We supply gripping units to builders of press transfer lines, who fit them to crossbars and robot tooling that carry sheet blanks by the edge. We want a pneumatic angular jaw gripper of our own for this work.

1. Volume is 1,000 a year. Cost to make: 260 euros at most, sensing included.
2. Two jaws open 180 degrees in all. When open, no part of them may stand ahead of the gripper's front, which also has to take knocks from the sheet's edge.
3. Grip is 500 N at 6 bar. All loaded parts must stand 750 N. The gripper must still work at 2 bar, with less grip.
4. Sheet is 0.5 to 2.5 mm thick, often oily, and gripped with the centre of the grip at least 35 mm in from its edge. Each gripper carries 3 kg at accelerations up to 2 g.
5. If the air fails, the sheet stays held.
6. A stroke takes 0.2 s at most. Life is 5 million strokes, with greasing.
7. The customer's mount has four M6 bolts on 55 x 36 mm and a centring spigot of 22 mm diameter, up to 5 mm high. Air hoses have 1/8 NPT fittings and arrive from one side.
8. Separate "open" and "closed" signals, 24 V PNP, on a four-pin M12 plug. "Closed" may come only once the grip would survive a loss of air.
9. Room: 210 mm long with the jaws closed, 75 x 75 mm at the mount, 120 mm high from the mount's lower edge with sensing included. Mass is 1.5 kg at most.
10. Press shop air, 5 to 50 °C, with oil mist. Worn gripping faces and a failed sensor must be changeable with the gripper on its tooling.

---

### What the tips have to hold

A 3 kg share of a blank, lifted at 2 g, pulls with 3 × (9.81 + 19.6) = 88 N. On oily sheet I count on a friction coefficient of 0.1, so two faces at 500 N hold 100 N. Teeth add to that, and they have to: a sheet that slips can hit someone, and handling practice asks for about twice the load, 176 N. Each tip presses with 250 N on 21 teeth. Lands of 0.3 mm would put 250 / (21 × 0.3²) = 132 MPa on the sheet and only rest on it, as soft steel gives way at about 1,000 MPa. The teeth are therefore cut to lands of 0.05 mm, where 4,760 MPa makes them bite. They mark the sheet more, and a pull test on oily sheet must still show the 176 N.

The tips stand 39 mm ahead of the front stop and the pivots 26 mm behind it, so the lever is 65 mm. Each jaw needs 32.5 N m for 500 N, and its parts must stand 48.8 N m for 750 N.

### Holding without air inside 75 mm

| Layout | At the brief's limits | Verdict |
|---|---|---|
| Piston on plain 27 mm levers | Needs 2 × 32,500 / 27 = 2,407 N, so a bore of 72 mm at 6 bar | No room for walls in 75 mm, and only air holds the sheet |
| Uncrossed jaws, toggle links | Lock when shut, but a 27 mm tail swings through the middle as its jaw opens 90° | Tails meet the rod |
| Crossed jaws, toggle links | Closing brings the tails together, while the links straighten when the tails are apart | Locks at the wrong end |
| Crossed jaws, cam slots | The slot's shape sets where it swings, squeezes and locks | Chosen |

### One slot that swings, squeezes and locks

A yoke on the piston rod carries two cam pins, one for each jaw's tail. Each cam slot has a straight 2.5 mm run along the rod, a ramp of 20 mm radius through 8°, a bend, and an arc that swings the jaw open. The stroke is 29 mm. In the straight run the jaw's force stands nearly square to the rod. Play and spring, 0.6 mm each at the tips, tilt the run by up to 1.2 / 65, so 2 × 1,204 × 1.2 / 65 = 44 N pushes back, against about 120 N of friction on the rollers' pins at a coefficient of 0.1.

The rod pulls to close. The pins then end 27 mm behind the pivots, where their lever is longest. Each pin carries 500 × 65 / 27 = 1,204 N, or 1,806 N at 750 N grip.

With a 38.1 mm bore and a 10 mm rod, 6 bar gives 637 N to close and 684 N to open. I estimate 380 N to lock a 500 N grip and 275 N to release it. A 32 mm bore would pull with 435 N, too close to that if friction rises.

The grip is set by how far the M8 tips are screwed in, not by pressure. At 500 N, jaw and yoke spring an estimated 0.6 mm, so 0.1 mm of setting on both jaws is worth about 80 N.

### Two jaws in one 24 mm slot

Each jaw is 11.8 mm thick at the pivots and lies in its own half of the body's slot. Its arm then sweeps to the middle, so both pairs of tips meet squarely. One shape, turned over, serves both sides. Milling this sweep from solid would be slow, and the cost aim settles it: one wax tool for 2,000 jaws a year, with only the working faces machined.

The pivots are 12 mm apart. Each jaw's cheek is an arc of 25.5 mm about its own pivot, and the impact plates' faces lie 26 mm ahead of it. The plates therefore take the sheet's edge at every jaw angle. An open notch in each jaw clears the other's pin.

At 750 N a pivot carries 750 + 1,806 = 2,556 N, which is 32 MPa on an 8 x 10 mm PTFE-lined bush.

Each cam pin has two 10 mm rollers, one in each cheek of the forked tail. In the locking run, 903 N on a 3.5 mm line gives 0.418 × √(903 × 210,000 / (3.5 × 5)) = 1,380 MPa. That calls for hardened steel on both sides.

### Keeping the twist out of the piston

The jaws lie one above the other, so their cam loads are 11.9 mm apart and twist the yoke with 1,806 × 11.9 = 21.5 N m. Two hardened shoes on the yoke run in a channel in both legs of the body. When locked, each takes 21.5 N m / 24.5 mm = 880 N, about 27 MPa on its flank. The rod has a bronze bush, and the piston needs no wear band.

### Air and end stops

Both ports are on one edge of the 13 mm flange. One feeds the back of the piston through two short drillings. The other reaches the rod side through a 4.5 mm drilling along the barrel wall. The piston stops on the bore's floor when closed. When open, a 2 mm rubber pad touches at 28.5 mm of stroke, before the arms reach the slot's floor.

### "Closed" has to mean locked

A bought inductive clamp sensor has two heads of 2 mm range. They sit in a hollow plastic riser, 1.15 mm above the upper shoe, which is their target. The shoe half covers the "closed" head 1.3 mm before the end of the stroke, inside the 2.5 mm locking run. The riser also holds the slack of the two leads. The M12 plug swivels, and turned up it would stand 124 mm high, 4 mm too much. A steel stop under the sensor screw's head catches the plug's collar after about 3° and so keeps it sideways.

### What each piece is made of

| Pieces | Material | Process and what it asks |
|---|---|---|
| Body, cylinder, joint ring | Aluminium 6061-T6 | Turned from bar, milled and drilled; body and cylinder hard anodised for sliding |
| Piston, riser sleeve | Aluminium 6061-T6 | Turned |
| Jaws | 42CrMo4 | Investment cast with stock on the cheeks, milled, cam induction hardened, cheeks ground |
| Yoke | 42CrMo4 | Milled from two sides that look alike, hardened |
| Rod | 42CrMo4 | Turned, ground, hard chromed |
| Cam rollers | 100Cr6 | Turned, hardened through, ground |
| Cam pins, pivot pins, shoes, tips | 16MnCr5 | Turned or milled, case-hardened |
| Tip holders | C45 | Milled |
| Impact plates | S235 | Laser cut from 6 mm, case-hardened |
| Plug stop | S235 | Laser cut from 1.5 mm |
| Rod bush | Phosphor bronze | Turned |
| Shock pad | NBR | Die-cut from 2 mm strip |
| Riser halves, cap | PA6 | Moulded with 0.6° draft |

Seals, pivot bushes, snap rings, screws and nuts are bought.

### Assembly and service

1. Jaws, yoke, rollers and cam pins go together on the bench, greased, where each fit is in view.
2. This pack enters the body from the front. The shoes go on from the rear, and the pack is drawn forward to reach the upper shoe's screw through the riser's pocket.
3. The pivot pins enter from below. One flanged screw keeps both.
4. The joint ring, rod, pad, piston and cylinder follow from the rear. Four M5 screws, reached along grooves from the front, clamp the stack.
5. Plates, riser, sensor and the plug's stop come last.

With the jaws open, a worn tip unscrews once its lock nut is off. The sensor comes off upward with its leads, heads and riser, after one M5 screw, which also frees the plug's stop.

### Check against the brief

| Target | Verdict |
|---|---|
| 1,000 a year, 260 euros | Not costed; one cast jaw used twice and a bought sensor serve it, but the whole cost has to be worked out before release |
| 180°, clear front | To be tested: at 90° each jaw stays 0.5 mm behind the plates' faces, also with its play taken up. A square tail's corner would then keep only an estimated 0.1 mm, which the casting's usual tolerance of about 0.3 mm can use up, so the tail's edge slants back 0.5 mm to its corner, which keeps 0.6 mm. Knocks on the plates are to be tested too |
| 500 N at 6 bar | To be tested: 637 N against an estimated 380 N |
| Parts stand 750 N | To be tested; highest jaw stress estimated at 370 MPa |
| Works at 2 bar | Missed with the tips set for 500 N: 212 N of pull against 380 N doesn't lock, and "closed" doesn't come. Tips set for half the grip need about 190 N, to be tested, and hold only 50 N at friction 0.1. The buyer must be asked whether that will do; otherwise the bore must grow to about 51 mm, with the barrel, body screws and air drilling laid out anew around it |
| Sheet 0.5 to 2.5 mm, 35 mm in | Met: tips adjust to 3 mm sheet and reach 39 mm |
| 3 kg at 2 g | Margin missed: 100 N against 88 N at friction 0.1, where 176 N is needed; the teeth's bite has to add the rest, which the pull test must show. Failing that, the grip must rise to 176 / 0.2 = 880 N, with stronger parts and a larger bore, or the buyer must allow a smaller load |
| Holds without air | To be tested, also when shaken: friction in the cam's straight run has to hold 44 N. If it slips, the run must be cut about 1° the other way |
| 0.2 s stroke | To be tested: 29 mm at 200 mm/s is 0.145 s |
| 5 million strokes | To be tested; the cam faces decide it |
| Mount, ports, plug | Met: 55 x 36 mm, 22 mm register 6 mm deep, 1/8 NPT, M12. The ports are 15.2 mm apart and 6.5 mm from the mounting face, so they need slim fittings |
| "Closed" only when locked | To be tested; depends on the head switching at about half cover |
| "Open" signal | Missed: it can come with each jaw at only about 60° |
| 210 mm, 75 mm, 120 mm | Met: 190, 67.5 and 108 mm, with the sensor's plug kept sideways by its stop |
| 1.5 kg | Estimated 1.2 to 1.3 kg; to be weighed |
| 5 to 50 °C, oil mist | To be tested; NBR seals and PA6 suit it |
| Tips and sensor changed in place | Met: tips unscrew forward from the open jaws; one M5 screw from above frees the sensor, and the riser's rear half slides 14 mm forward before it lifts out |

Weak spots still open:
- The flange leaves only 1.4 mm of wall at the mouths of the taper threads, so fittings need a torque limit. It has to be found on sample flanges before release; if it is too low to seal, the flange must be thicker.
- A 750 N grip would take almost all of the 637 N to lock.
- A grip locked at 500 N needs about 2.4 bar to release, so at 2 bar it stays shut. The larger bore would mend this too.
- "Closed" proves the lock, not that a sheet is there. I have to ask the buyer whether the line senses the sheet itself; if not, the gripper needs a sheet sensor.

### A sheet that may slip and an "open" that comes too soon

"Open" can come about 6 mm before the end of the stroke, with each jaw at only about 60°. Its head must sit about 5 mm further forward, in a longer pocket. Two things have to be worked out: whether the wall of about 3 mm that this leaves behind the pivots is strong enough, and how to keep the head from sensing the aluminium ahead of the shoe's channel, over which part of it would then lie.

The model that follows doesn't have this change yet. It, the pull test on oily sheet, the costing, the fittings' torque limit and the buyer's answers on 2 bar and sheet sensing hold up release.

design.py (build123d, millimetres) builds the pieces and their assembly, and ends with product, the parts list, where each made piece names the folder of its shop programs. Its other words: bodies: what moves as one, the first standing still; joins: how the copies of a body hold; joints: a tree, each at 0 in the pose drawn; holds_by: the pair that keeps a setting, or hand, or load; stops: copies that meet at the end of a range; followers: pushed along until they touch; cables: drawn only; order: each copy with the way it comes from, and how far; show: about six seconds of the product at work; stands: false if it is held, hung or bolted down; mounted: what a wall, door or bench holds; pushed: stays until it is moved on; part_of: the larger machine; yearly: how many are made in a year; spec: the ratings, loads, sizes and flows of such a product; aside: pushed off its place meanwhile; drives: what moves each axis; tools: tool points with their payload. Part 1 of 2:

FILE: design.py
"""Pneumatic sheet-metal gripper: two crossed jaws that open 180 degrees, cam lock, flange base, open/closed sensor."""

import math

from build123d import *


# x runs along the cylinder, from the body's front (0) to the flange. y and z count from the cylinder's axis.

EDGE, THREAD_LEAD = 0.4, 0.8  # broken edges and lead-ins
TAP_DRILL = {3: 2.5, 4: 3.3, 5: 4.2, 6: 5, 8: 6.8}

# Body
BODY_D, BODY_L = 63.5, 70
NOSE_D, NOSE_L, LEG_D, STEP_L = 50.8, 35.5, 63, 0.6
SLOT_W, SLOT_L = 24, 58
FLAT_Z, RIB_W = 24.5, 8.6
GROOVE_D = 10  # the grooves beside the rib let a key reach the body screws
BOLT_Y, BOLT_Z = (RIB_W + GROOVE_D) / 2, FLAT_Z
BOLT_SPOTS = [(y, z) for z in (BOLT_Z, -BOLT_Z) for y in (-BOLT_Y, BOLT_Y)]
BOLT_D, BOLT_L, BOLT_SEAT_X, BOLT_SEAT_D, BOLT_HOLE_D = 5, 16, 66.5, 9, 5.5
ACCESSORY_X, ACCESSORY_D, SPOT_FACE_D, SPOT_FACE_Z = 8, 6, 11, 24.5
GREASE_X, GREASE_Y, GREASE_D = 46, 19.5, 6.5  # the cam rollers are greased through these holes
POCKET_X0, POCKET_X1, POCKET_W, POCKET_Z, POCKET_R = 32, 58.5, 13.2, 15, 3
COLLAR_FLAT_Z = 31
GUIDE_X, GUIDE_W, GUIDE_Z = 30.5, 10.6, 14.7  # channel in both legs for the yoke's shoes
PASSAGE_X, PASSAGE_W, PASSAGE_H, PASSAGE_R, HEEL_WAY_Z = 57, 13, 19.6, 2.6, 22.3  # for the yoke's block and the riser's heel
WING_W, WING_Y = 5.6, 24.5  # for the yoke's blades
SHOE_ACCESS_D = 7  # in the underside, for the lower shoe's screw
PILOT_D, PILOT_L, PILOT_PLAY, PILOT_ROOM = 44, 1.5, 0.1, 1.7
DOWEL_SPOT, DOWEL_D, DOWEL_L, DOWEL_PRESS, DOWEL_HOLE_D, DOWEL_HOLE_L = (25.5, -5), 4, 16, 0.02, 4.1, 6.5  # clocks body, ring and cylinder

# Each jaw has its own pivot, in the centre of its cheek's arc
PIVOT_X, PIVOT_Y, PIVOT_D, PIVOT_PLAY, PIVOT_HOLE_Z = 20, 6, 8, 0.03, 18.3
PIVOT_Z0, PIVOT_Z1 = -PIVOT_HOLE_Z, PIVOT_HOLE_Z - 0.5
PIVOT_SPOTS = [(PIVOT_X, PIVOT_Y), (PIVOT_X, -PIVOT_Y)]
PULLER_D, PULLER_TAP_L, PULLER_DRILL_L = 4, 4.5, 5.6  # thread by which a pivot pin is drawn from its blind hole
PIVOT_BUSH_D, PIVOT_BUSH_L, PIVOT_BUSH_PRESS = 10, 10, 0.04  # ISO 3547 wrapped bush
KEEPER_X, KEEPER_Z, KEEPER_D, KEEPER_L, KEEPER_FLANGE_D, KEEPER_ROOM = 14.5, -18.5, 5, 6, 11.8, 5.3  # its flange keeps both pivot pins in

# Impact plates
PLATE_R, PLATE_T, PLATE_EDGE = 24.6, 6, 0.3
PLATE_EDGE_Z = SLOT_W / 2 + 0.3  # the cut edge stands back from the slot, clear of the jaws
PLATE_SCREW_D, PLATE_SCREW_L, PLATE_SCREW_Y, PLATE_SCREW_Z, PLATE_HOLE_D, PLATE_SINK_D = 4, 12, 6.2, 17.1, 4.5, 9
PLATE_SPOTS = [(y, z) for z in (PLATE_SCREW_Z, -PLATE_SCREW_Z) for y in (-PLATE_SCREW_Y, PLATE_SCREW_Y)]
PLATE_TAP_L, PLATE_DRILL_L = 7.2, 8.4

# Cylinder, from its front face
RING_T = 5
CYLINDER_X, CYLINDER_L = BODY_L + RING_T, 60
NECK_D, NECK_L, COLLAR_L, COLLAR_RUN = 59.5, 2.5, 8, 5.5
BARREL_D, BARREL_FILLET = 54, 1  # the blend ends short of the mounting bolts' heads
FLANGE_W, FLANGE_T, FLANGE_D, FLANGE_CHAMFER = 67.5, 13, 86, 1
MOUNT_SPOTS, MOUNT_D = [(y, z) for y in (-27.5, 27.5) for z in (-18, 18)], 6.6  # ISO 4762 M6 bolts
BORE_D, BORE_L, BORE_LEAD = 38.1, 50, 1.3
MOUTH_D, MOUTH_L = 39.3, 11.8  # wider than the piston's seal, which so clears the notch
REGISTER_D, REGISTER_L = 22, 6  # centres the flange on its mount
BOLT_TAP_L, BOLT_DRILL_L = 8.8, 10.1
PORT_X, PORT_Z = CYLINDER_L - FLANGE_T / 2, 7.6
# ASME B1.20.1 1/8-27 NPT: drilled 8.6 and cut by the 1:16 taper tap, 10.24 at the mouth; drawn plain at the thread's mean diameter
PORT_D, PORT_PITCH, PORT_CORE_D, PORT_THREAD_L, PORT_L = 10, 25.4 / 27, 8.6, 8, 12
AIR_D, AIR_Y, FEED_Y = 4.5, -22, -14  # drillings to the rod side and to the piston's back
AIR_L = PORT_X - 2
AIR_PLUG_D, AIR_PLUG_L, AIR_PLUG_PRESS = 5, 6, 0.02
NOTCH_X, NOTCH_W, NOTCH_D, NOTCH_REACH = 8.5, 3, 16, 23.3  # keyseat cut from the bore into the drilling
FEED_L = FLANGE_W / 2 + FEED_Y
AXIS_Z = FLANGE_W / 2

# Joint ring, rod and piston
SPIGOT_L, SPIGOT_PLAY = 9.5, 0.1
HOLLOW_D, HOLLOW_X = 42, 2  # room for the yoke's block and the riser's heel
RING_SEAL, RING_SEAL_X, RING_GROOVE_D, RING_GROOVE_W = (35.5, 2), 4.5, 36.1, 2.65
ROD_D, ROD_PLAY, ROD_LEAD, ROD_LEAD_D = 10, 0.06, 1.5, 8.9
CUP_D, CUP_L, CUP_ROOM, CUP_WALL, CUP_MOUTH_D, WIPER_L = 16, 4, 4.5, 1, 13, 1  # groove of the rod's seal and wiper, open to the front
CUP_X, ROD_WAY_D = HOLLOW_X + CUP_WALL, 10.5
BUSH_D, BUSH_L, BUSH_PRESS = 13, 6, 0.05
BUSH_X = RING_T + SPIGOT_L - BUSH_L
BUSH_BORE_D = ROD_D + 0.03  # closes to the rod's nominal size when the bush is pressed in
STROKE = 29
PAD_D, PAD_T, PAD_HOLE_D = 24, 2, 9.6
PAD_SQUEEZE = 0.5  # the pad, of 65 Shore A, brakes the jaws within the stroke, before their arms reach the slot's floor
PISTON_X = CYLINDER_X + SPIGOT_L + STROKE + PAD_T - PAD_SQUEEZE
PISTON_L, PISTON_PLAY, PISTON_BOSS_D, PISTON_BOSS_L = CYLINDER_X + BORE_L - PISTON_X, 0.16, 20, 1
PISTON_SEAL, PISTON_GROOVE_D, PISTON_GROOVE_W = (32.5, 3), 32.9, 4
PISTON_SEAL_X = (PISTON_L - PISTON_BOSS_L) / 2
ROD_SEAT_L, PISTON_SCREW_D, PISTON_SCREW_L, PISTON_HOLE_D, PISTON_SINK_D = 3, 5, 16, 5.5, 11.6
SCREW_SEAL, SCREW_SEAL_ROOM_D, SCREW_SEAL_ROOM_L = (5, 1), 7.4, 0.8  # under the rod's end, shuts the way along the piston's screw
ROD_TAP_L, ROD_DRILL_L = 11, 12.5
STUD_D, STUD_L, STUD_RELIEF_D, RELIEF_L = 6, 10, 4.6, 2
ROD_FLATS = 8  # for a spanner, on the end that lies in the piston and never passes the seal

# Cam, from the body's middle at the pivots: a straight run that locks, a ramp that squeezes, a bend, and an arc that swings the jaw open
CAM_X, CAM_Y, CAM_PLAY = 27, 18.5, 0.3
LOCK_L, RAMP_R, RAMP_ANGLE, BEND_R, BEND_ANGLE, OVERRUN = 2.5, 20, 8, 8, 61, 0.5
OPENING = 90

# A roller runs in each cheek of a jaw's fork; the pair turns on a headed pin through the yoke's blade
ROLLER_D, ROLLER_T, ROLLER_SEAT_D, ROLLER_SEAT_L, ROLLER_EDGE, ROLLER_FLOAT = 10, 3.9, 7, 1.4, 0.2, 0.05
CAM_PIN_D, CAM_PIN_PLAY, CAM_PIN_HEAD_D, CAM_PIN_HEAD_L, CAM_PIN_EDGE = 5, 0.03, 6.5, 1.3, 0.2
SNAP_RING_D, SNAP_WIRE_D, SNAP_GAP = 4.2, 0.8, 1  # DIN 7993 A5

# Jaw, from the body's middle at the pivots: the arm lies toward -y, the pivot and the tail toward +y
JAW_Z0, JAW_Z1, JAW_EDGE_R = 0.05, 11.85, 0.8
JAW_MID, PIVOT = (JAW_Z0 + JAW_Z1) / 2, Vector(0, PIVOT_Y)
CHEEK_R = PIVOT_X + PLATE_T - 0.5  # stays behind the impact plates' faces at every angle
THROAT_R, ARM_INNER_Y, ARM_OUTER_Y = 11, -17, -29
THROAT_CENTRE = Vector(-CHEEK_R - THROAT_R, ARM_INNER_Y + THROAT_R)
BOW_CENTRE, BOW_R, ARM_BACK_X = (-37, -6.5), 24, -14
TAIL_Y, TAIL_CORNER_X, TAIL_TIP_R = PIVOT_Y + CHEEK_R, 17.5, 8
TAIL_CORNER_Y = TAIL_Y - 0.5  # set back, as the play of an open jaw brings this corner forward
CLAW_CENTRE, CLAW_R = (9, 11), 16  # the back of the cam's loaded wall, clear of the yoke's block
NOTCH_WAY_W = PIVOT_D + 1  # open way for the other jaw's pivot pin
CROWN_X, SHOULDER_X, SHOULDER_Z0, SHOULDER_Z1 = -28, -51.5, -6.6, 8.2
SWEEP_X, SWEEP_R = -45.5, 3
RECESS_W, RECESS_DEPTH, RECESS_FILLET, RECESS_R, RECESS_TIP_X, RECESS_ANGLE = 8.5, 1.5, 0.8, 18, -42, 70
FORK_W, FORK_ROOT, FORK_TURN, FORK_END_L = 4, 7, 45, 12  # sawn to within FORK_ROOT of the pivot, from two sides
TAIL_HOLE, TAIL_HOLE_D = (9.5, 22), 6
TIP_X = -65
TONGUE_X, TONGUE_W, TONGUE_SEAT_Y, RUNOUT_R = -54, 12, -17.7, 3

# Yoke, from the cam pins
BLOCK_X0, BLOCK_X1, BLOCK_W = 10.5, 23.5, 12
BLADE_T, EYE_Y, EYE_R, BLADE_FILLET, BLADE_HEEL_Y, ROOT_R = 3.7, CAM_Y + 0.8, 5.5, 7.5, 18, 2
BLOCK_H = 2 * JAW_MID + BLADE_T
KEEL_W, KEEL_Z, KEEL_PLAY = 6, 11.5, 0.03  # a keel above and one below carry the shoes
ROLLER_Z = BLADE_T / 2 + ROLLER_FLOAT
SNAP_RING_Z = ROLLER_Z + ROLLER_T - ROLLER_SEAT_L + ROLLER_FLOAT + SNAP_WIRE_D / 2
YOKE_X = PIVOT_X + CAM_X
ROD_X = YOKE_X + BLOCK_X1
ROD_L = PISTON_X + ROD_SEAT_L - ROD_X

# The shoes take the yoke's twist and side load into the body; the upper one is also the sensing heads' target
SHOE_X, SHOE_L, SHOE_PLAY, SHOE_LEAD = 17, 7.6, 0.08, 0.5
SHOE_W, SHOE_Z0 = GUIDE_W - SHOE_PLAY, BLOCK_H / 2 + ROOT_R
SHOE_SCREW_D, SHOE_SCREW_L, SHOE_HOLE_D, SHOE_SINK_D, SHOE_TAP_L, SHOE_DRILL_L = 3, 8, 3.4, 6.8, 5.7, 6.5

# Tip holder, tips and nuts
HOLDER_Y, HOLDER_T, LOBE_R, MIDDLE_R, WAIST_R, TIP_Z = 9.7, 11.3, 8, 10.3, 4, 16
HOLDER_POCKET_W, HOLDER_POCKET_L = TONGUE_W + 0.1, HOLDER_Y + HOLDER_T + TONGUE_SEAT_Y
HOLDER_THREAD_D, HOLDER_SCREW_L, HOLDER_SCREW_D, HOLDER_SINK_D = 8, 16, 8.4, 18.4
HOLDER_HEAD_Y = HOLDER_Y + (HOLDER_SINK_D - 2.24 * HOLDER_THREAD_D) / 2  # ISO 10642 head, just under the face
TIP_GAP, TIP_AF, TIP_HEAD_L, TIP_L, TIP_D, TIP_PITCH, TIP_RELIEF_D = 2.4, 12, 8.2, 31, 8, 1.25, 6.2
TOOTH_PITCH, TOOTH_H, TOOTH_ROWS = 2.5, 1.225, 6  # leaves lands of 0.05, which bite into oily sheet
SHEET_MAX, TIP_SET_IN = 3, 1.2  # a tip is set in past the sheet's face, by the play (0.6) and the spring of jaw and yoke at 500 N (0.6)
NUT_Y, NUT_AF, NUT_L, CROWN_D, CROWN_L = 26, 13, 4.6, 11.4, 3

# Riser, from the seam between its halves
SEAM_X, RISER_W, RISER_TOP, RISER_WALL, RISER_R, DRAFT = 48.5, 13, 44.5, 1.6, 3.2, 0.6
FRONT_L, TOWER_L, OVERHANG_L = SEAM_X - POCKET_X0 - 0.1, POCKET_X1 - SEAM_X - 0.2, 18.5
HEEL_W, HEEL_H, HEEL_L, HEEL_WALL, RISER_FLOOR = 10.4, 5, 23, 0.9, 0.6
HEAD_W, HEAD_T, HEAD_PLAY = 8, 2.8, 0.1  # sensing heads
HEAD_Z = POCKET_Z + RISER_FLOOR + 0.25  # on the drafted floor, 1.15 over the shoe
CATCH_W, CATCH_L, CATCH_H = 3, 3, 0.6  # on the springy floor, snaps up behind a head
# The shoe's rear edge passes the "closed" head's middle 1.3 before the end of the stroke, half way along the cam's locking run
OPEN_HEAD_X = SEAM_X - FRONT_L + HEEL_WALL + HEAD_W / 2 + HEAD_PLAY
CLOSED_HEAD_X = SEAM_X + HEEL_L - HEEL_WALL - HEAD_W / 2 - HEAD_PLAY
CAP_H, CAP_TOP_T, CAP_SPIGOT_L = 7.5, 2, 2
SHELF_X, SHELF_Y, SHELF_T, FENCE_T, FENCE_H = 38, 14.6, 3, 1.5, 1.5
CAP_NOTCH_X, CAP_NOTCH = 1.5, (5.5, 3.8, 1)
LEAD_D, LEAD_WAY, LEAD_SLOT_W = 1.5, (9, 4.8), 2  # the cap slips onto the leads by the slot, which the sleeve then shuts
SLEEVE_D, SLEEVE_BORE_D, SLEEVE_NIP = 7, 5.3, 0.2  # takes the sensor screw's force once the riser is nipped
SLEEVE_L, RISER_HOLE_D = RISER_TOP + CAP_H - COLLAR_FLAT_Z - SLEEVE_NIP, SLEEVE_D + 0.2

# Sensor, from the foot of its screw hole
SENSOR_X, SENSOR_Z, SENSOR_SCREW_D, SENSOR_SCREW_L = 62.2, RISER_TOP + CAP_H, 5, 45
SENSOR_X0, SENSOR_X1, SENSOR_Y0, SENSOR_Y1, SENSOR_H = -23.2, 22.3, -4.6, 12.9, 15.5
HOOD_X, HOOD_H, HOOD_INSET = 4.6, 3.4, 2.6
DIMPLE_SPOT, DIMPLE_D = (4.2, 6.8), 1
SWIVEL_X, SWIVEL_Y, SWIVEL_Z, SWIVEL_D, SWIVEL_L = 14.3, 2.5, 10.8, 14.5, 11.4
KNURL_FROM, KNURL_D, KNURL_L, PLUG_L = 9.4, 17.5, 6, 12.5
LENS, LENS_T = [(-21.8, 3), (-6.5, 3), (3.2, 10.8), (-15.5, 10.8), (-21.8, 9.2)], 2.2
LED_SPOTS = [(-17, 6.8), (-13, 5.8), (-7, 6.5)]

# Plug stop, from the sensor screw: its finger lies between the block's hood and the plug's collar, and keeps the plug from turning up
PLUG_STOP_T, PLUG_STOP_R, PLUG_STOP_HOLE_D = 1.5, 4.5, 5.3
PLUG_STOP_Y, FINGER_X = SWIVEL_Y - KNURL_FROM + 0.3, 10.5
FINGER_W = SENSOR_Y0 - 0.2 - PLUG_STOP_Y

BASE = (Align.CENTER, Align.CENTER, Align.MIN)
HANG = (Align.CENTER, Align.CENTER, Align.MAX)
REARWARD, FORWARD, NEARWARD, FARWARD = (0, 90, 0), (0, -90, 0), (90, 0, 0), (-90, 0, 0)  # turn a piece's +z to +x, -x, -y and +y


def across(x):
    """The plane square to the cylinder's axis at x: its coordinates are y and z."""
    return Plane.YZ.offset(x)


def half_section(points, plane=Plane.XY):
    with BuildSketch(plane) as section:
        with BuildLine():
            Polyline(*points, close=True)
        make_face()
    return section.sketch


def drilled(d, length, core_l=None, core_d=None):
    """A blind hole along +z with the point of its drill; a tapped one is drilled on to core_l below its thread."""
    depth, tip_d = (core_l, core_d or TAP_DRILL[d]) if core_l else (length, d)
    steps = [(d / 2, length), (tip_d / 2, length)] if core_l else []
    with BuildPart(mode=Mode.PRIVATE) as hole:
        revolve(half_section([(0, 0), (d / 2, 0), *steps, (tip_d / 2, depth), (0, depth + tip_d / 2 * math.tan(math.radians(20)))], Plane.XZ), Axis.Z)
    return hole.part


def guide_channel():
    with BuildSketch() as channel:
        SlotCenterToCenter(2 * GUIDE_Z, GUIDE_W, rotation=90)
    return channel.sketch


def rear_opening():
    """Through the body's base: the way for the yoke's block and blades, and for the riser's heel."""
    with BuildSketch() as opening:
        RectangleRounded(PASSAGE_W, PASSAGE_H, PASSAGE_R)
        RectangleRounded(GUIDE_W, HEEL_WAY_Z, PASSAGE_R, align=(Align.CENTER, Align.MIN))
        with Locations((WING_Y / 2, JAW_MID), (-WING_Y / 2, -JAW_MID)):
            SlotOverall(WING_Y, WING_W)
    return opening.sketch


def keeper_pocket():
    """In the underside, round the pivots' mouths and the screw that keeps their pins in."""
    with BuildSketch() as pocket:
        Polygon((KEEPER_X - 1.5, 0), *PIVOT_SPOTS[::-1], align=None)
        offset(amount=KEEPER_ROOM)
    return pocket.sketch


def riser_pocket():
    with BuildSketch() as pocket, Locations(((POCKET_X0 + POCKET_X1) / 2, 0)):
        RectangleRounded(POCKET_X1 - POCKET_X0, POCKET_W, POCKET_R)
    return pocket.sketch


def make_body():
    with BuildPart() as body:
        revolve(half_section([(0, 0), (0, NOSE_D / 2 - EDGE), (EDGE, NOSE_D / 2), (NOSE_L, LEG_D / 2), (SLOT_L, LEG_D / 2), (SLOT_L + STEP_L, BODY_D / 2),
                              (BODY_L - EDGE, BODY_D / 2), (BODY_L, BODY_D / 2 - EDGE), (BODY_L, PILOT_D / 2 + EDGE), (BODY_L - EDGE, PILOT_D / 2),
                              (BODY_L - PILOT_ROOM, PILOT_D / 2), (BODY_L - PILOT_ROOM, 0)]), Axis.X)
        with BuildSketch(across(0)):
            Rectangle(BODY_D + 2, SLOT_W)
        extrude(amount=SLOT_L, mode=Mode.SUBTRACT)
        for side in (1, -1):
            with BuildSketch(Plane.XY.offset(side * FLAT_Z)), GridLocations(0, RIB_W + BODY_D, 1, 2):
                RectangleRounded(2 * SLOT_L, BODY_D, GROOVE_D / 2)
            extrude(amount=side * BODY_D / 4, mode=Mode.SUBTRACT)

        # Grooves, counterbores and holes of the four body screws
        groove_l = SLOT_L - GROOVE_D / 2
        groove_end = math.sqrt(GROOVE_D**2 - BOLT_SEAT_D**2) / 2
        with BuildSketch(Plane.XZ, mode=Mode.PRIVATE) as groove:
            with BuildLine():
                Polyline((GROOVE_D / 2, groove_l), (GROOVE_D / 2, -1), (0, -1), (0, BODY_L), (BOLT_HOLE_D / 2, BODY_L), (BOLT_HOLE_D / 2, BOLT_SEAT_X),
                         (BOLT_SEAT_D / 2, BOLT_SEAT_X), (BOLT_SEAT_D / 2, groove_l + groove_end))
                RadiusArc((BOLT_SEAT_D / 2, groove_l + groove_end), (GROOVE_D / 2, groove_l), GROOVE_D / 2)
            make_face()
        way = revolve(groove.sketch, Axis.Z, mode=Mode.PRIVATE)
        with Locations(across(0)), Locations(*BOLT_SPOTS):
            add(way, rotation=(0, 0, 90), mode=Mode.SUBTRACT)

        # Pocket and seat of the riser
        extrude(Plane.XY.offset(POCKET_Z) * riser_pocket(), BODY_D / 2, mode=Mode.SUBTRACT)
        with Locations((BODY_L, 0, COLLAR_FLAT_Z)):
            Box(2 * (BODY_L - SLOT_L) + 1, 20, 2, align=BASE, mode=Mode.SUBTRACT)
        with Locations((SENSOR_X, 0, POCKET_Z)):
            Cylinder(SENSOR_SCREW_D / 2, BODY_D / 2, align=BASE, mode=Mode.SUBTRACT)

        # The yoke's way, the hole to the lower shoe's screw, and the dowel's hole
        extrude(across(GUIDE_X) * guide_channel(), BODY_L - GUIDE_X, mode=Mode.SUBTRACT)
        extrude(across(PASSAGE_X) * rear_opening(), BODY_L - PASSAGE_X, mode=Mode.SUBTRACT)
        with Locations((YOKE_X + SHOE_X, 0)):
            Cylinder(SHOE_ACCESS_D / 2, BODY_D / 2, align=HANG, mode=Mode.SUBTRACT)
        with Locations(Location((BODY_L, *DOWEL_SPOT), FORWARD)):
            add(drilled(DOWEL_HOLE_D, DOWEL_HOLE_L), mode=Mode.SUBTRACT)

        # Pivots and their keeper, the grease holes, and the tapped holes of the front
        extrude(Plane.XY.offset(KEEPER_Z) * keeper_pocket(), -BODY_D / 2, mode=Mode.SUBTRACT)
        with Locations(Plane((0, 0, KEEPER_Z), x_dir=(1, 0, 0), z_dir=(0, 0, -1))):
            with Locations(*PIVOT_SPOTS):
                CounterSinkHole(PIVOT_D / 2, PIVOT_D / 2 + EDGE, PIVOT_HOLE_Z - KEEPER_Z, 90)
            with Locations((KEEPER_X, 0)):
                Cylinder(KEEPER_D / 2, -KEEPER_Z, align=HANG, mode=Mode.SUBTRACT)
        with Locations((GREASE_X, GREASE_Y), (GREASE_X, -GREASE_Y)):
            Cylinder(GREASE_D / 2, BODY_D, mode=Mode.SUBTRACT)
        with Locations((ACCESSORY_X, 0, SPOT_FACE_Z)):
            Cylinder(SPOT_FACE_D / 2, 10, align=BASE, mode=Mode.SUBTRACT)
            CounterSinkHole(ACCESSORY_D / 2, ACCESSORY_D / 2 + EDGE, SPOT_FACE_Z, 90)
        with Locations(across(0)), Locations(*PLATE_SPOTS):
            add(drilled(PLATE_SCREW_D, PLATE_TAP_L, PLATE_DRILL_L), mode=Mode.SUBTRACT)
    return body.part


def plate_outline():
    with BuildSketch() as outline:
        Circle(PLATE_R)
        with Locations((0, PLATE_EDGE_Z)):
            Rectangle(3 * PLATE_R, 2 * PLATE_R, align=(Align.CENTER, Align.MAX), mode=Mode.SUBTRACT)
        fillet(vertices(), EDGE)
    return outline.sketch


def make_impact_plate():
    with BuildPart() as plate:
        extrude(plate_outline(), PLATE_T)
        chamfer(edges().group_by(Axis.Z)[-1], PLATE_EDGE)
        with Locations(Plane.XY.offset(PLATE_T)), Locations(*PLATE_SPOTS[:2]):
            CounterSinkHole(PLATE_HOLE_D / 2, PLATE_SINK_D / 2, counter_sink_angle=90)
    return plate.part


def notch_centre():
    """Where the keyseat cutter stands when it has opened the rod side's drilling into the bore."""
    return Vector(AIR_Y, -PORT_Z).normalized() * (NOTCH_REACH - NOTCH_D / 2)


def barrel_profile():
    flange_x = CYLINDER_L - FLANGE_T
    return [(0, NECK_D / 2), (NECK_L, NECK_D / 2), (NECK_L, BODY_D / 2 - EDGE), (NECK_L + EDGE, BODY_D / 2), (COLLAR_L, BODY_D / 2),
            (COLLAR_L + COLLAR_RUN, BARREL_D / 2), (flange_x, BARREL_D / 2), (flange_x, FLANGE_D / 2 - EDGE), (flange_x + EDGE, FLANGE_D / 2)]


def bore_profile():
    return [(0, MOUTH_D / 2 + EDGE), (1, MOUTH_D / 2), (MOUTH_L, MOUTH_D / 2), (MOUTH_L + BORE_LEAD, BORE_D / 2), (BORE_L, BORE_D / 2)]


def make_cylinder():
    flange_x, register_x = CYLINDER_L - FLANGE_T, CYLINDER_L - REGISTER_L
    with BuildPart() as cylinder:
        with BuildSketch():
            with BuildLine():
                Polyline(*barrel_profile(), (CYLINDER_L - EDGE, FLANGE_D / 2), (CYLINDER_L, FLANGE_D / 2 - EDGE), (CYLINDER_L, REGISTER_D / 2 + EDGE), (CYLINDER_L - EDGE, REGISTER_D / 2),
                         (register_x, REGISTER_D / 2), (register_x, 0), (BORE_L, 0), *bore_profile()[::-1], close=True)
            make_face()
            fillet(vertices().sort_by_distance((flange_x, BARREL_D / 2, 0))[0], BARREL_FILLET)
        revolve(axis=Axis.X)
        with BuildSketch(Plane.XZ):
            with Locations((CYLINDER_L, 0)):
                Rectangle(FLANGE_T, FLANGE_W, align=(Align.MAX, Align.CENTER))
            chamfer(vertices().group_by(Axis.X)[0], FLANGE_CHAMFER)
            Rectangle(CYLINDER_L, FLANGE_W - 2 * FLANGE_CHAMFER, align=(Align.MIN, Align.CENTER))
        extrude(amount=FLANGE_W / 2, both=True, mode=Mode.INTERSECT)
        with Locations(across(flange_x - 1)), Locations(*MOUNT_SPOTS):
            Cylinder(MOUNT_D / 2, FLANGE_T + 1, align=BASE, mode=Mode.SUBTRACT)
        with Locations(across(0)), Locations(*BOLT_SPOTS):
            add(drilled(BOLT_D, BOLT_TAP_L, BOLT_DRILL_L), mode=Mode.SUBTRACT)
        with Locations(across(0)), Locations(DOWEL_SPOT):
            add(drilled(DOWEL_HOLE_D, DOWEL_HOLE_L), mode=Mode.SUBTRACT)

        # The upper port opens the jaws, the lower one closes them
        for z in (PORT_Z, -PORT_Z):
            with Locations(Plane((PORT_X, -FLANGE_W / 2, z), z_dir=(0, 1, 0))):
                add(drilled(PORT_D, PORT_THREAD_L, PORT_L, PORT_CORE_D), mode=Mode.SUBTRACT)
        with Locations(Plane((PORT_X, -FLANGE_W / 2, PORT_Z), z_dir=(0, 1, 0))):
            add(drilled(AIR_D, FEED_L), mode=Mode.SUBTRACT)
        with Locations(across(BORE_L - 1)), Locations((FEED_Y, PORT_Z)):
            add(drilled(AIR_D, PORT_X - BORE_L + 1), mode=Mode.SUBTRACT)
        with Locations(across(0)), Locations((AIR_Y, -PORT_Z)):
            add(drilled(AIR_D, AIR_L), mode=Mode.SUBTRACT)
            Cylinder((AIR_PLUG_D - AIR_PLUG_PRESS) / 2, AIR_PLUG_L + 0.5, align=BASE, mode=Mode.SUBTRACT)
        with Locations(across(NOTCH_X)), Locations(notch_centre()):
            Cylinder(NOTCH_D / 2, NOTCH_W, align=BASE, mode=Mode.SUBTRACT)
    return cylinder.part


def ring_front_profile():
    pilot = (PILOT_D - PILOT_PLAY) / 2
    return [(-PILOT_L, pilot - EDGE), (EDGE - PILOT_L, pilot), (0, pilot), (0, BODY_D / 2 - EDGE), (EDGE, BODY_D / 2)]


def ring_rear_profile():
    spigot, end = (MOUTH_D - SPIGOT_PLAY) / 2, RING_T + SPIGOT_L
    return [(end, spigot - 1.5), (end - 1.5, spigot), (RING_T, spigot), (RING_T, BODY_D / 2 - EDGE), (RING_T - EDGE, BODY_D / 2)]


def ring_hollow_profile():
    return [(-PILOT_L, HOLLOW_D / 2), (HOLLOW_X, HOLLOW_D / 2), (HOLLOW_X, CUP_MOUTH_D / 2 + EDGE), (HOLLOW_X + EDGE, CUP_MOUTH_D / 2), (CUP_X, CUP_MOUTH_D / 2)]


def bush_seat_profile():
    end = RING_T + SPIGOT_L
    return [(end, BUSH_D / 2 + EDGE), (end - 1, BUSH_D / 2), (BUSH_X, BUSH_D / 2), (BUSH_X, ROD_WAY_D / 2)]


def make_joint_ring():
    cup_groove = [(CUP_X + CUP_ROOM, ROD_WAY_D / 2), (CUP_X + CUP_ROOM, CUP_D / 2), (CUP_X, CUP_D / 2)]
    with BuildPart() as ring:
        revolve(half_section([*ring_front_profile(), *ring_rear_profile()[::-1], *bush_seat_profile(), *cup_groove, *ring_hollow_profile()[::-1]]), Axis.X)
        with BuildSketch(across(RING_T + RING_SEAL_X)):
            Circle(MOUTH_D / 2)
            Circle(RING_GROOVE_D / 2, mode=Mode.SUBTRACT)
        extrude(amount=RING_GROOVE_W / 2, both=True, mode=Mode.SUBTRACT)
        with Locations(across(0)), Locations(*BOLT_SPOTS):
            Cylinder(BOLT_HOLE_D / 2, RING_T, align=BASE, mode=Mode.SUBTRACT)
        with Locations(across(0)), Locations(DOWEL_SPOT):
            Cylinder((DOWEL_D - DOWEL_PRESS) / 2, RING_T, align=BASE, mode=Mode.SUBTRACT)
    return ring.part


def make_rod_bush():
    with BuildPart() as bush:
        Cylinder((BUSH_D + BUSH_PRESS) / 2, BUSH_L, align=BASE)
        Hole(BUSH_BORE_D / 2)
        chamfer(edges().filter_by(GeomType.CIRCLE), EDGE)
    return bush.part


def make_rod():
    r = (ROD_D - ROD_PLAY) / 2
    with BuildPart() as rod:
        revolve(half_section([(0, -STUD_L), (STUD_D / 2 - THREAD_LEAD, -STUD_L), (STUD_D / 2, THREAD_LEAD - STUD_L), (STUD_D / 2, -RELIEF_L), (STUD_RELIEF_D / 2, -RELIEF_L), (STUD_RELIEF_D / 2, 0),
                              (ROD_LEAD_D / 2, 0), (r, ROD_LEAD), (r, ROD_L - EDGE), (r - EDGE, ROD_L), (0, ROD_L)], Plane.XZ), Axis.Z)
        with Locations(Plane((0, 0, ROD_L), z_dir=(0, 0, -1))):
            add(drilled(PISTON_SCREW_D, ROD_TAP_L, ROD_DRILL_L), mode=Mode.SUBTRACT)
        with Locations((0, 0, ROD_L)), GridLocations(ROD_FLATS + 4, 0, 2, 1):
            Box(4, ROD_D, ROD_SEAT_L, align=HANG, mode=Mode.SUBTRACT)
    return rod.part


def make_piston():
    r, back = (BORE_D - PISTON_PLAY) / 2, PISTON_L - PISTON_BOSS_L
    groove = PISTON_SEAL_X - PISTON_GROOVE_W / 2
    with BuildPart() as piston:
        revolve(half_section([(ROD_D / 2 + EDGE, 0), (r - EDGE, 0), (r, EDGE), (r, groove), (PISTON_GROOVE_D / 2, groove), (PISTON_GROOVE_D / 2, groove + PISTON_GROOVE_W),
                              (r, groove + PISTON_GROOVE_W), (r, back - EDGE), (r - EDGE, back), (PISTON_BOSS_D / 2, back), (PISTON_BOSS_D / 2, PISTON_L), (0, PISTON_L),
                              (0, ROD_SEAT_L), (ROD_D / 2, ROD_SEAT_L), (ROD_D / 2, EDGE)], Plane.XZ), Axis.Z)
        with Locations((0, 0, PISTON_L)):
            CounterSinkHole(PISTON_HOLE_D / 2, PISTON_SINK_D / 2, counter_sink_angle=90)
        with Locations((0, 0, ROD_SEAT_L)):
            Cylinder(SCREW_SEAL_ROOM_D / 2, SCREW_SEAL_ROOM_L, align=BASE, mode=Mode.SUBTRACT)
    return piston.part


def make_shock_pad():
    with BuildPart() as pad:
        Cylinder(PAD_D / 2, PAD_T, align=BASE)
        Hole(PAD_HOLE_D / 2)
    return pad.part


def tangent_angle(centre, radius, point, way, other_radius=0):
    """Where a line from a point, or from a circle about it, touches a circle: way is 1 for the tangent to the left of their line, -1 to the right."""
    reach = Vector(point) - Vector(centre)
    return math.degrees(math.atan2(reach.Y, reach.X) + way * math.acos((radius - other_radius) / reach.length))


def eye_arc():
    """The rounded front of the upper blade."""
    slant = tangent_angle((0, EYE_Y), EYE_R, (BLOCK_X1, BLADE_HEEL_Y), 1)
    with BuildLine() as eye:
        CenterArc((0, EYE_Y), EYE_R, slant, 270 - slant)
    return eye.edge()


def yoke_plan():
    """Block and both blades from above, about the point between the cam pins."""
    arc = eye_arc()
    with BuildSketch() as plan:
        with BuildLine():
            add(arc)
            Polyline(arc @ 1, (BLOCK_X0, EYE_Y - EYE_R), (BLOCK_X0, 0), (BLOCK_X1, 0), (BLOCK_X1, BLADE_HEEL_Y), arc @ 0)
        make_face()
        fillet(vertices().sort_by_distance((BLOCK_X0, EYE_Y - EYE_R, 0))[0], BLADE_FILLET)
        mirror(about=Plane.XZ)
    return plan.sketch


def make_yoke():
    arc, reach = eye_arc(), EYE_Y + EYE_R + 1
    with BuildPart() as yoke:
        extrude(yoke_plan(), KEEL_Z, both=True)
        with BuildSketch(across(0)):
            Rectangle(BLOCK_W, BLOCK_H)
            Rectangle(KEEL_W - KEEL_PLAY, 2 * KEEL_Z)
            with Locations((reach / 2, JAW_MID), (-reach / 2, -JAW_MID)):
                Rectangle(reach, BLADE_T)
            roots = [(side * BLOCK_W / 2, side * (JAW_MID - BLADE_T / 2)) for side in (1, -1)] + [(y * KEEL_W / 2, z * BLOCK_H / 2) for y in (1, -1) for z in (1, -1)]
            fillet([vertices().sort_by_distance((*root, 0))[0] for root in roots], ROOT_R)
        extrude(amount=BLOCK_X1, both=True, mode=Mode.INTERSECT)

        # Lead-in of a blade into its fork
        rim, top = EYE_R + EDGE, BLADE_T / 2
        with BuildSketch(Plane((0, EYE_Y, JAW_MID), x_dir=(0, -1, 0), z_dir=(-1, 0, 0)), mode=Mode.PRIVATE) as corners:
            Polygon((rim - 2 * EDGE, top), (rim, top - 2 * EDGE), (rim, top), align=None)
            mirror(about=Plane.XZ)
        lead_in = revolve(corners.sketch, Axis((0, EYE_Y, 0), (0, 0, -1)), math.degrees(arc.length / EYE_R), mode=Mode.PRIVATE)
        for turn in (0, 180):
            with Locations(Rotation(turn, 0, 0)):
                add(lead_in, mode=Mode.SUBTRACT)
                with Locations((0, CAM_Y, JAW_MID)):
                    Cylinder(CAM_PIN_D / 2, BLADE_T, mode=Mode.SUBTRACT)
                with Locations(Plane((SHOE_X, 0, KEEL_Z), z_dir=(0, 0, -1))):
                    add(drilled(SHOE_SCREW_D, SHOE_TAP_L, SHOE_DRILL_L), mode=Mode.SUBTRACT)
        with Locations(across(BLOCK_X0)):
            Cylinder(STUD_D / 2, BLOCK_X1 - BLOCK_X0, align=BASE, mode=Mode.SUBTRACT)
    return yoke.part


def shoe_outline(stock=0.0):
    with BuildSketch() as outline:
        Rectangle(SHOE_L, SHOE_W + 2 * stock)
        chamfer(vertices(), SHOE_LEAD + stock)
    return outline.sketch


def make_shoe():
    """It straddles a keel of the yoke; z counts from the rod's axis."""
    with BuildPart() as shoe:
        extrude(Plane.XY.offset(SHOE_Z0) * shoe_outline(), GUIDE_Z - SHOE_Z0)
        Box(SHOE_L, KEEL_W, KEEL_Z, align=BASE, mode=Mode.SUBTRACT)
        with Locations((0, 0, GUIDE_Z)):
            CounterSinkHole(SHOE_HOLE_D / 2, SHOE_SINK_D / 2, counter_sink_angle=90)
    return shoe.part


def make_cam_roller():
    """z = 0 is the face toward the blade; the seat in the other face hides the pin's head or its ring."""
    with BuildPart() as roller:
        Cylinder(ROLLER_D / 2, ROLLER_T, align=BASE)
        chamfer(edges().filter_by(GeomType.CIRCLE), ROLLER_EDGE)
        with Locations((0, 0, ROLLER_T)):
            CounterBoreHole(CAM_PIN_D / 2, ROLLER_SEAT_D / 2, ROLLER_SEAT_L)
    return roller.part


def make_cam_pin():
    """z = 0 is the middle of the blade."""
    shoulder, end = SNAP_WIRE_D / 2 - SNAP_RING_Z, ROLLER_Z + ROLLER_T
    with BuildPart() as pin:
        with Locations((0, 0, shoulder)):
            Cylinder((CAM_PIN_D - CAM_PIN_PLAY) / 2, end - shoulder, align=BASE)
            Cylinder(CAM_PIN_HEAD_D / 2, CAM_PIN_HEAD_L, align=HANG)
        chamfer(edges().filter_by(GeomType.CIRCLE).sort_by(Axis.Z)[-1], CAM_PIN_EDGE)
        with BuildSketch(Plane.XY.offset(SNAP_RING_Z)):
            Circle(CAM_PIN_D)
            Circle(SNAP_RING_D / 2, mode=Mode.SUBTRACT)
        extrude(amount=SNAP_WIRE_D / 2, both=True, mode=Mode.SUBTRACT)
    return pin.part


def make_pivot_pin():
    with BuildPart() as pin:
        with Locations((0, 0, PIVOT_Z0)):
            Cylinder((PIVOT_D - PIVOT_PLAY) / 2, PIVOT_Z1 - PIVOT_Z0, align=BASE)
            chamfer(edges().filter_by(GeomType.CIRCLE), EDGE)
            add(drilled(PULLER_D, PULLER_TAP_L, PULLER_DRILL_L), mode=Mode.SUBTRACT)
    return pin.part


def cam_path():
    """The rollers' way in the jaw, from locked to open."""
    open_spot = PIVOT + (Vector(CAM_X - STROKE, CAM_Y) - PIVOT).rotate(Axis.Z, -OPENING)
    with BuildLine() as path:
        lock = Line((CAM_X + OVERRUN, CAM_Y), (CAM_X - LOCK_L, CAM_Y))
        ramp = JernArc(lock @ 1, lock % 1, RAMP_R, RAMP_ANGLE)
        bend = JernArc(ramp @ 1, ramp % 1, BEND_R, BEND_ANGLE)
        swing = TangentArc(bend @ 1, open_spot, tangent=bend % 1)
        Line(swing @ 1, swing @ 1 + (swing % 1) * OVERRUN)
    return path.wire()


def fork_root():
    """The floor of the saw cut: down from the tail's edge, then slanted round the pivot's boss."""
    knee = PIVOT + Vector(FORK_ROOT, -FORK_ROOT * math.tan(math.radians(FORK_TURN / 2)))
    return [Vector(FORK_ROOT, TAIL_Y + 1), knee, knee + Vector(0, -2 * FORK_ROOT).rotate(Axis.Z, -FORK_TURN)]


def jaw_plan():
    tip, corner = (CAM_X, CAM_Y), (TAIL_CORNER_X, TAIL_CORNER_Y)
    above, below = tangent_angle(tip, TAIL_TIP_R, corner, -1), tangent_angle(CLAW_CENTRE, CLAW_R, tip, -1, TAIL_TIP_R)
    back = (ARM_BACK_X, BOW_CENTRE[1] - math.sqrt(BOW_R**2 - (ARM_BACK_X - BOW_CENTRE[0]) ** 2))
    wrist = (BOW_CENTRE[0] - math.sqrt(BOW_R**2 - (ARM_OUTER_Y - BOW_CENTRE[1]) ** 2), ARM_OUTER_Y)
    nose_x = TIP_X - TONGUE_W
    with BuildSketch() as plan:
        with BuildLine():
            throat = CenterArc(THROAT_CENTRE, THROAT_R, -90, 90)
            cheek = CenterArc(PIVOT, CHEEK_R, 180, tangent_angle(PIVOT, CHEEK_R, corner, 1) - 180)
            end = CenterArc(tip, TAIL_TIP_R, above, below - above)
            claw = CenterArc(CLAW_CENTRE, CLAW_R, below, -120 - below)
            RadiusArc(back, wrist, BOW_R)
            Line(throat @ 1, cheek @ 0)
            Polyline(cheek @ 1, corner, end @ 0)
            Line(end @ 1, claw @ 0)
            Polyline(claw @ 1, (ARM_BACK_X, 0), back)
            Polyline(wrist, (nose_x, ARM_OUTER_Y), (nose_x, ARM_INNER_Y), throat @ 0)
        make_face()
        with BuildLine(mode=Mode.PRIVATE) as other_pivot:
            CenterArc(PIVOT, 2 * PIVOT_Y, -90, -OPENING)
        SlotArc(other_pivot.wire(), NOTCH_WAY_W, mode=Mode.SUBTRACT)
        for point, r in ((corner, 2), ((NOTCH_WAY_W / 2, -PIVOT_Y), 1.5), ((ARM_BACK_X, -PIVOT_Y / 2), 3), (back, 10), (wrist, 4)):
            fillet(vertices().sort_by_distance((*point, 0))[0], r)
    return plan.sketch


def jaw_side(inset=0.0):
    """Seen from the side, the arm sweeps from the jaw's half of the slot to the middle."""
    low, high, nose_r = JAW_Z0 + inset, JAW_Z1 - inset, (SHOULDER_Z1 - SHOULDER_Z0) / 2 - inset
    with BuildSketch() as side:
        with BuildLine():
            edge = Polyline((TIP_X, SHOULDER_Z1 - inset), (SHOULDER_X, SHOULDER_Z1 - inset), (CROWN_X, high), (2 * CAM_X, high), (2 * CAM_X, low), (SWEEP_X, low),
                            (SHOULDER_X, SHOULDER_Z0 + inset), (TIP_X, SHOULDER_Z0 + inset))
            ThreePointArc((TIP_X, SHOULDER_Z0 + inset), (TIP_X - nose_r, (SHOULDER_Z0 + SHOULDER_Z1) / 2), (TIP_X, SHOULDER_Z1 - inset))
        make_face()
        for point, r in (((SHOULDER_X, SHOULDER_Z1), 10), ((CROWN_X, high), 30), ((SWEEP_X, low), SWEEP_R), ((SHOULDER_X, SHOULDER_Z0), 5)):
            fillet(vertices().sort_by_distance((*point, 0))[0], r)
    return side.sketch


def recess_plan():
    with BuildSketch() as recess:
        with BuildLine(mode=Mode.PRIVATE) as middle:
            arc = CenterArc(THROAT_CENTRE, RECESS_R, -90, RECESS_ANGLE)
            Line((RECESS_TIP_X, (arc @ 0).Y), arc @ 0)
        SlotArc(middle.wire(), RECESS_W)
    return recess.sketch


def tongue_outline():
    """The milled end of the arm that the tip holder fits, with the cutter's run-outs, in x and z."""
    top, bottom = TONGUE_W / 2, -TONGUE_W / 2
    with BuildLine() as line:
        CenterArc((TONGUE_X, top + RUNOUT_R), RUNOUT_R, 0, -90)
        Line((TONGUE_X, top), (TIP_X, top))
        CenterArc((TIP_X, 0), TONGUE_W / 2, 90, 180)
        Line((TIP_X, bottom), (TONGUE_X, bottom))
        CenterArc((TONGUE_X, bottom - RUNOUT_R), RUNOUT_R, 90, -90)
    return line.wire()


def jaw_form():
    """The jaw's cast shape, without machining stock."""
    with BuildPart() as form:
        extrude(jaw_plan(), 2 * JAW_Z1, both=True)
        extrude(Plane.XZ * jaw_side(), 2 * TAIL_Y, both=True, mode=Mode.INTERSECT)
        flanks = [face for face in faces() if abs(face.normal_at().Z) < 0.01 and face.center().X > TIP_X - 1]
        rims = [edge for face in flanks for edge in face.edges() if sum(edge in other.edges() for other in flanks) == 1]
        fillet(rims, JAW_EDGE_R)
        web = extrude(Plane.XZ * jaw_side(RECESS_DEPTH), 2 * TAIL_Y, both=True, mode=Mode.PRIVATE)
        for recess in (extrude(recess_plan(), 2 * JAW_Z1, both=True, mode=Mode.PRIVATE) - web).solids():
            walls = [face for face in recess.faces() if abs(face.normal_at().Z) < 0.01]
            foot = [edge for wall in walls for edge in wall.edges() if web.distance_to(edge @ 0.5) < 0.001]
            add(recess.fillet(RECESS_FILLET, foot), mode=Mode.SUBTRACT)
    return form.part


def make_jaw():
    with BuildPart() as jaw:
        add(jaw_form())
        with BuildSketch(Plane.XZ):
            with BuildLine():
                tongue = tongue_outline()
                add(tongue)
                Polyline(tongue @ 0, (TIP_X - TONGUE_W, (tongue @ 0).Y + TONGUE_W), (TIP_X - TONGUE_W, (tongue @ 1).Y - TONGUE_W), tongue @ 1)
            make_face()
        extrude(amount=2 * TAIL_Y, mode=Mode.SUBTRACT)
        with BuildSketch(), Locations((TONGUE_X + RUNOUT_R, TONGUE_SEAT_Y)):
            RectangleRounded(3 * TONGUE_W, TONGUE_W, RUNOUT_R, align=(Align.MAX, Align.MIN))
        extrude(amount=JAW_Z1, both=True, mode=Mode.SUBTRACT)
        with Locations(Plane.XZ), Locations((TIP_X, 0)):
            Cylinder(HOLDER_THREAD_D / 2, TAIL_Y, align=BASE, mode=Mode.SUBTRACT)

        # Fork for the yoke's blade, cam slot, pivot, and the hole that lightens the tail
        root = fork_root()
        fork = half_section([*root, (2 * CAM_X, root[-1].Y), (2 * CAM_X, root[0].Y)], Plane.XY.offset(JAW_MID))
        extrude(fork, FORK_W / 2, both=True, mode=Mode.SUBTRACT)
        with Locations(Plane((FORK_ROOT, TAIL_Y, JAW_MID), x_dir=(1, 0, 0), z_dir=(0, -1, 0))):
            Cylinder(FORK_W / 2, FORK_END_L, align=BASE, mode=Mode.SUBTRACT)
        with BuildSketch():
            SlotArc(cam_path(), ROLLER_D + CAM_PLAY)
            with Locations(TAIL_HOLE):
                Circle(TAIL_HOLE_D / 2)
        extrude(amount=JAW_Z1 + 1, mode=Mode.SUBTRACT)
        with Locations(Plane((0, PIVOT_Y, JAW_Z1)), Plane((0, PIVOT_Y, JAW_Z0), z_dir=(0, 0, -1))):
            CounterSinkHole(PIVOT_BUSH_D / 2, PIVOT_BUSH_D / 2 + EDGE, counter_sink_angle=90)
    return jaw.part


def holder_outline():
    with BuildSketch() as outline:
        with Locations((0, TIP_Z), (0, -TIP_Z)):
            Circle(LOBE_R)
        Circle(MIDDLE_R)
        Rectangle(2 * LOBE_R - 4, 2 * TIP_Z)
        outline_waists = offset(amount=WAIST_R)
        offset(outline_waists, amount=-WAIST_R)
    return outline.sketch


def make_tip_holder():
    """z runs from the inner face outward; y is the product's z."""
    with BuildPart() as holder:
        extrude(holder_outline(), HOLDER_T)
        with BuildSketch(Plane.XY.offset(HOLDER_T)), Locations((MIDDLE_R, 0)):
            SlotCenterToCenter(2 * MIDDLE_R, HOLDER_POCKET_W)
        extrude(amount=-HOLDER_POCKET_L, mode=Mode.SUBTRACT)
        chamfer(edges().group_by(Axis.Z)[0] + edges().group_by(Axis.Z)[-1], EDGE)
        with Locations((0, TIP_Z), (0, -TIP_Z)):
            Hole(TIP_D / 2)
        with Locations(Plane((0, 0, 0), z_dir=(0, 0, -1))):
            CounterSinkHole(HOLDER_SCREW_D / 2, HOLDER_SINK_D / 2, counter_sink_angle=90)
    return holder.part


def make_tip():
    """The teeth end at z = 0, the shank points to +z."""
    with BuildPart() as tip:
        with BuildSketch():
            RegularPolygon(TIP_AF / 2, 6, major_radius=False)
        extrude(amount=TIP_HEAD_L)
        neck = TIP_HEAD_L + RELIEF_L
        revolve(half_section([(0, TIP_HEAD_L), (TIP_RELIEF_D / 2, TIP_HEAD_L), (TIP_RELIEF_D / 2, neck), (TIP_D / 2, neck), (TIP_D / 2, TIP_L - THREAD_LEAD), (TIP_D / 2 - THREAD_LEAD, TIP_L), (0, TIP_L)], Plane.XZ), Axis.Z)
        for plane in (Plane.XZ, Plane.YZ):
            with BuildSketch(plane), GridLocations(TOOTH_PITCH, 0, TOOTH_ROWS, 1):
                Polygon((-TOOTH_H, 0), (TOOTH_H, 0), (0, TOOTH_H), align=None)
            extrude(amount=TIP_AF, both=True, mode=Mode.SUBTRACT)
    return tip.part

def drafted(length, width, z0, z1, radius=0.0):
    """A block from the riser's seam along x, narrowing by the mould's draft, with its far upright corners rounded."""
    with BuildPart(mode=Mode.PRIVATE) as block:
        with BuildSketch(Plane.YZ), Locations((0, (z0 + z1) / 2)):
            Rectangle(width, z1 - z0)
        extrude(amount=length, taper=DRAFT)
        if radius:
            fillet(faces().sort_by(Axis.X)[-1].edges().filter_by(Axis.Z), radius)
    return block.part


def riser_foot(length):
    """The part of a half that stands in the body's pocket, with a lead-in along its underside."""
    with BuildPart() as foot:
        add(drafted(length, RISER_W, POCKET_Z, RISER_TOP, RISER_R))
        chamfer(faces().sort_by(Axis.Z)[0].edges().sort_by(Axis.X)[1:], EDGE)
    return foot.part


def catch_x(length):
    return length - HEEL_WALL - HEAD_W - 2 * HEAD_PLAY


def head_tunnel(length):
    """Room for a sensing head at the end of a half that is so long, less the catch on its floor."""
    floor, x, top = POCKET_Z + RISER_FLOOR, catch_x(length), HEAD_Z + CATCH_H
    with BuildPart() as tunnel:
        add(drafted(length - HEEL_WALL, HEEL_W - 2 * HEEL_WALL, floor, POCKET_Z + HEEL_H - HEEL_WALL, 0.9))
        extrude(half_section([(x, floor), (x, top), (x - 0.5, top), (x - CATCH_L, floor)], Plane.XZ), CATCH_W / 2, both=True, mode=Mode.SUBTRACT)
    return tunnel.part


def catch_window(length):
    """From the catch out through floor and end wall: the mould forms the catch through it, and a pin pushes a spent head out."""
    with BuildPart() as window:
        with BuildSketch(across(catch_x(length))), Locations((0, HEAD_Z + CATCH_H)):
            Rectangle(CATCH_W, HEEL_H, align=(Align.CENTER, Align.MAX))
        extrude(amount=length - catch_x(length), taper=-DRAFT)
    return window.part


def riser_front_room():
    floor, width, length = POCKET_Z + RISER_FLOOR, RISER_W - 2 * RISER_WALL, FRONT_L - RISER_WALL
    with BuildPart() as room:
        add(head_tunnel(FRONT_L))
        add(drafted(length, width, POCKET_Z + HEEL_H + HEEL_WALL, RISER_TOP + 1, RISER_R - RISER_WALL))
        add(drafted(catch_x(FRONT_L) - CATCH_L, width, floor, RISER_TOP + 1))
    return room.part


def riser_front_form():
    with BuildPart() as form:
        add(riser_foot(FRONT_L))
        add(catch_window(FRONT_L), mode=Mode.SUBTRACT)
    return form.part


def make_riser_front():
    """Hollow, open at the seam (x = 0) and at the top; the head that senses "open" lies under its shelf."""
    with BuildPart() as riser:
        add(riser_front_form())
        add(riser_front_room(), mode=Mode.SUBTRACT)
    return riser.part


def riser_rear_room():
    floor, width = POCKET_Z + RISER_FLOOR, RISER_W - 2 * RISER_WALL
    with BuildPart() as room:
        add(drafted(TOWER_L - RISER_WALL, width, floor, RISER_TOP + 1, RISER_R - RISER_WALL))
        add(drafted(OVERHANG_L - RISER_WALL, width, COLLAR_FLAT_Z + RISER_WALL, RISER_TOP + 1, RISER_R - RISER_WALL))
        add(head_tunnel(HEEL_L))
    return room.part


def riser_rear_form():
    with BuildPart() as form:
        add(riser_foot(TOWER_L))
        add(drafted(OVERHANG_L, RISER_W, COLLAR_FLAT_Z, RISER_TOP, RISER_R))
        add(drafted(HEEL_L, HEEL_W, POCKET_Z, POCKET_Z + HEEL_H))
        add(catch_window(HEEL_L), mode=Mode.SUBTRACT)
    return form.part


def sleeve_way():
    """Through the rear half's overhang, widening upward by the draft of the mould's pin."""
    with BuildPart() as way:
        with BuildSketch(Plane.XY.offset(COLLAR_FLAT_Z)), Locations((SENSOR_X - SEAM_X, 0)):
            Circle(RISER_HOLE_D / 2)
        extrude(amount=RISER_TOP, taper=-DRAFT)
    return way.part


def make_riser_rear():
    """Its overhang lies on the body's collar; its heel reaches under it and holds the head that senses "closed"."""
    with BuildPart() as riser:
        add(riser_rear_form())
        add(riser_rear_room(), mode=Mode.SUBTRACT)
        add(sleeve_way(), mode=Mode.SUBTRACT)
    return riser.part


def cap_notch():
    with BuildPart() as notch:
        with BuildSketch(), Locations((CAP_NOTCH_X, -RISER_W / 2)):
            Rectangle(*CAP_NOTCH[:2])
        extrude(amount=-CAP_NOTCH[2], taper=DRAFT)
    return notch.part


def make_riser_cap():
    """Its top, which carries the sensor, is z = 0."""
    length, middle = FRONT_L + OVERHANG_L, (OVERHANG_L - FRONT_L) / 2
    inset, shelf_x, back = RISER_WALL + 0.3, SHELF_X - SEAM_X, OVERHANG_L - RISER_R
    with BuildPart() as cap:
        with BuildSketch(), Locations((middle, 0)):
            RectangleRounded(length, RISER_W, RISER_R)
        extrude(amount=-CAP_H, taper=DRAFT)
        with BuildSketch(Plane.XY.offset(-CAP_H)), Locations((middle, 0)):
            RectangleRounded(length - 2 * inset, RISER_W - 2 * inset, RISER_R - inset + 0.3)
        extrude(amount=-CAP_SPIGOT_L, taper=DRAFT)
        with BuildSketch(), Locations((shelf_x, 0)):
            Rectangle(back - shelf_x, SHELF_Y, align=Align.MIN)
        extrude(amount=-SHELF_T, taper=DRAFT)
        with BuildSketch(), Locations((shelf_x, SHELF_Y - FENCE_T)):
            Rectangle(back - shelf_x, FENCE_T, align=Align.MIN)
        extrude(amount=FENCE_H, taper=DRAFT)
        with BuildSketch(Plane.XY.offset(-CAP_H - CAP_SPIGOT_L)), Locations((middle, 0)):
            RectangleRounded(length - 2 * inset - 1.8, RISER_W - 2 * inset - 1.8, 1)
        extrude(amount=CAP_H + CAP_SPIGOT_L - CAP_TOP_T, taper=DRAFT, mode=Mode.SUBTRACT)
        with Locations((SENSOR_X - SEAM_X, 0)):
            Hole(RISER_HOLE_D / 2)
        with Locations((OVERHANG_L, 0, -CAP_H)):
            Box(2 * (SEAM_X + OVERHANG_L - SENSOR_X), RISER_W, CAP_SPIGOT_L, align=HANG, mode=Mode.SUBTRACT)
        with BuildSketch():
            RectangleRounded(*LEAD_WAY, 1)
        extrude(amount=-CAP_TOP_T, mode=Mode.SUBTRACT)
        with BuildSketch():
            Rectangle(2 * OVERHANG_L, LEAD_SLOT_W, align=(Align.MIN, Align.CENTER))
        extrude(amount=-CAP_H - CAP_SPIGOT_L, taper=-DRAFT, mode=Mode.SUBTRACT)
        add(cap_notch(), mode=Mode.SUBTRACT)
    return cap.part


def make_riser_sleeve():
    with BuildPart() as sleeve:
        Cylinder(SLEEVE_D / 2, SLEEVE_L, align=BASE)
        Hole(SLEEVE_BORE_D / 2)
    return sleeve.part


def make_plug_stop():
    """z = 0 lies on the sensor block; the sensor screw passes through the origin."""
    with BuildPart() as stop:
        with BuildSketch():
            with Locations((-PLUG_STOP_R, PLUG_STOP_Y)):
                Rectangle(PLUG_STOP_R + HOOD_X - 0.3, PLUG_STOP_R - PLUG_STOP_Y, align=Align.MIN)
                Rectangle(PLUG_STOP_R + FINGER_X, FINGER_W, align=Align.MIN)
            Circle(PLUG_STOP_HOLE_D / 2, mode=Mode.SUBTRACT)
        extrude(amount=PLUG_STOP_T)
    return stop.part


# Bought parts


def knurled(d, ribs):
    with BuildSketch() as outline:
        Polygon(*[Vector(d / 2 - 0.12 * (k % 2), 0).rotate(Axis.Z, 180 * k / ribs) for k in range(2 * ribs)], align=None)
    return outline.sketch


def lens_outline():
    with BuildSketch() as outline:
        Polygon(*LENS, align=None)
        for point, r in ((LENS[0], 2.5), (LENS[2], 0.8), (LENS[4], 1)):
            fillet(vertices().sort_by_distance((*point, 0))[0], r)
    return outline.sketch
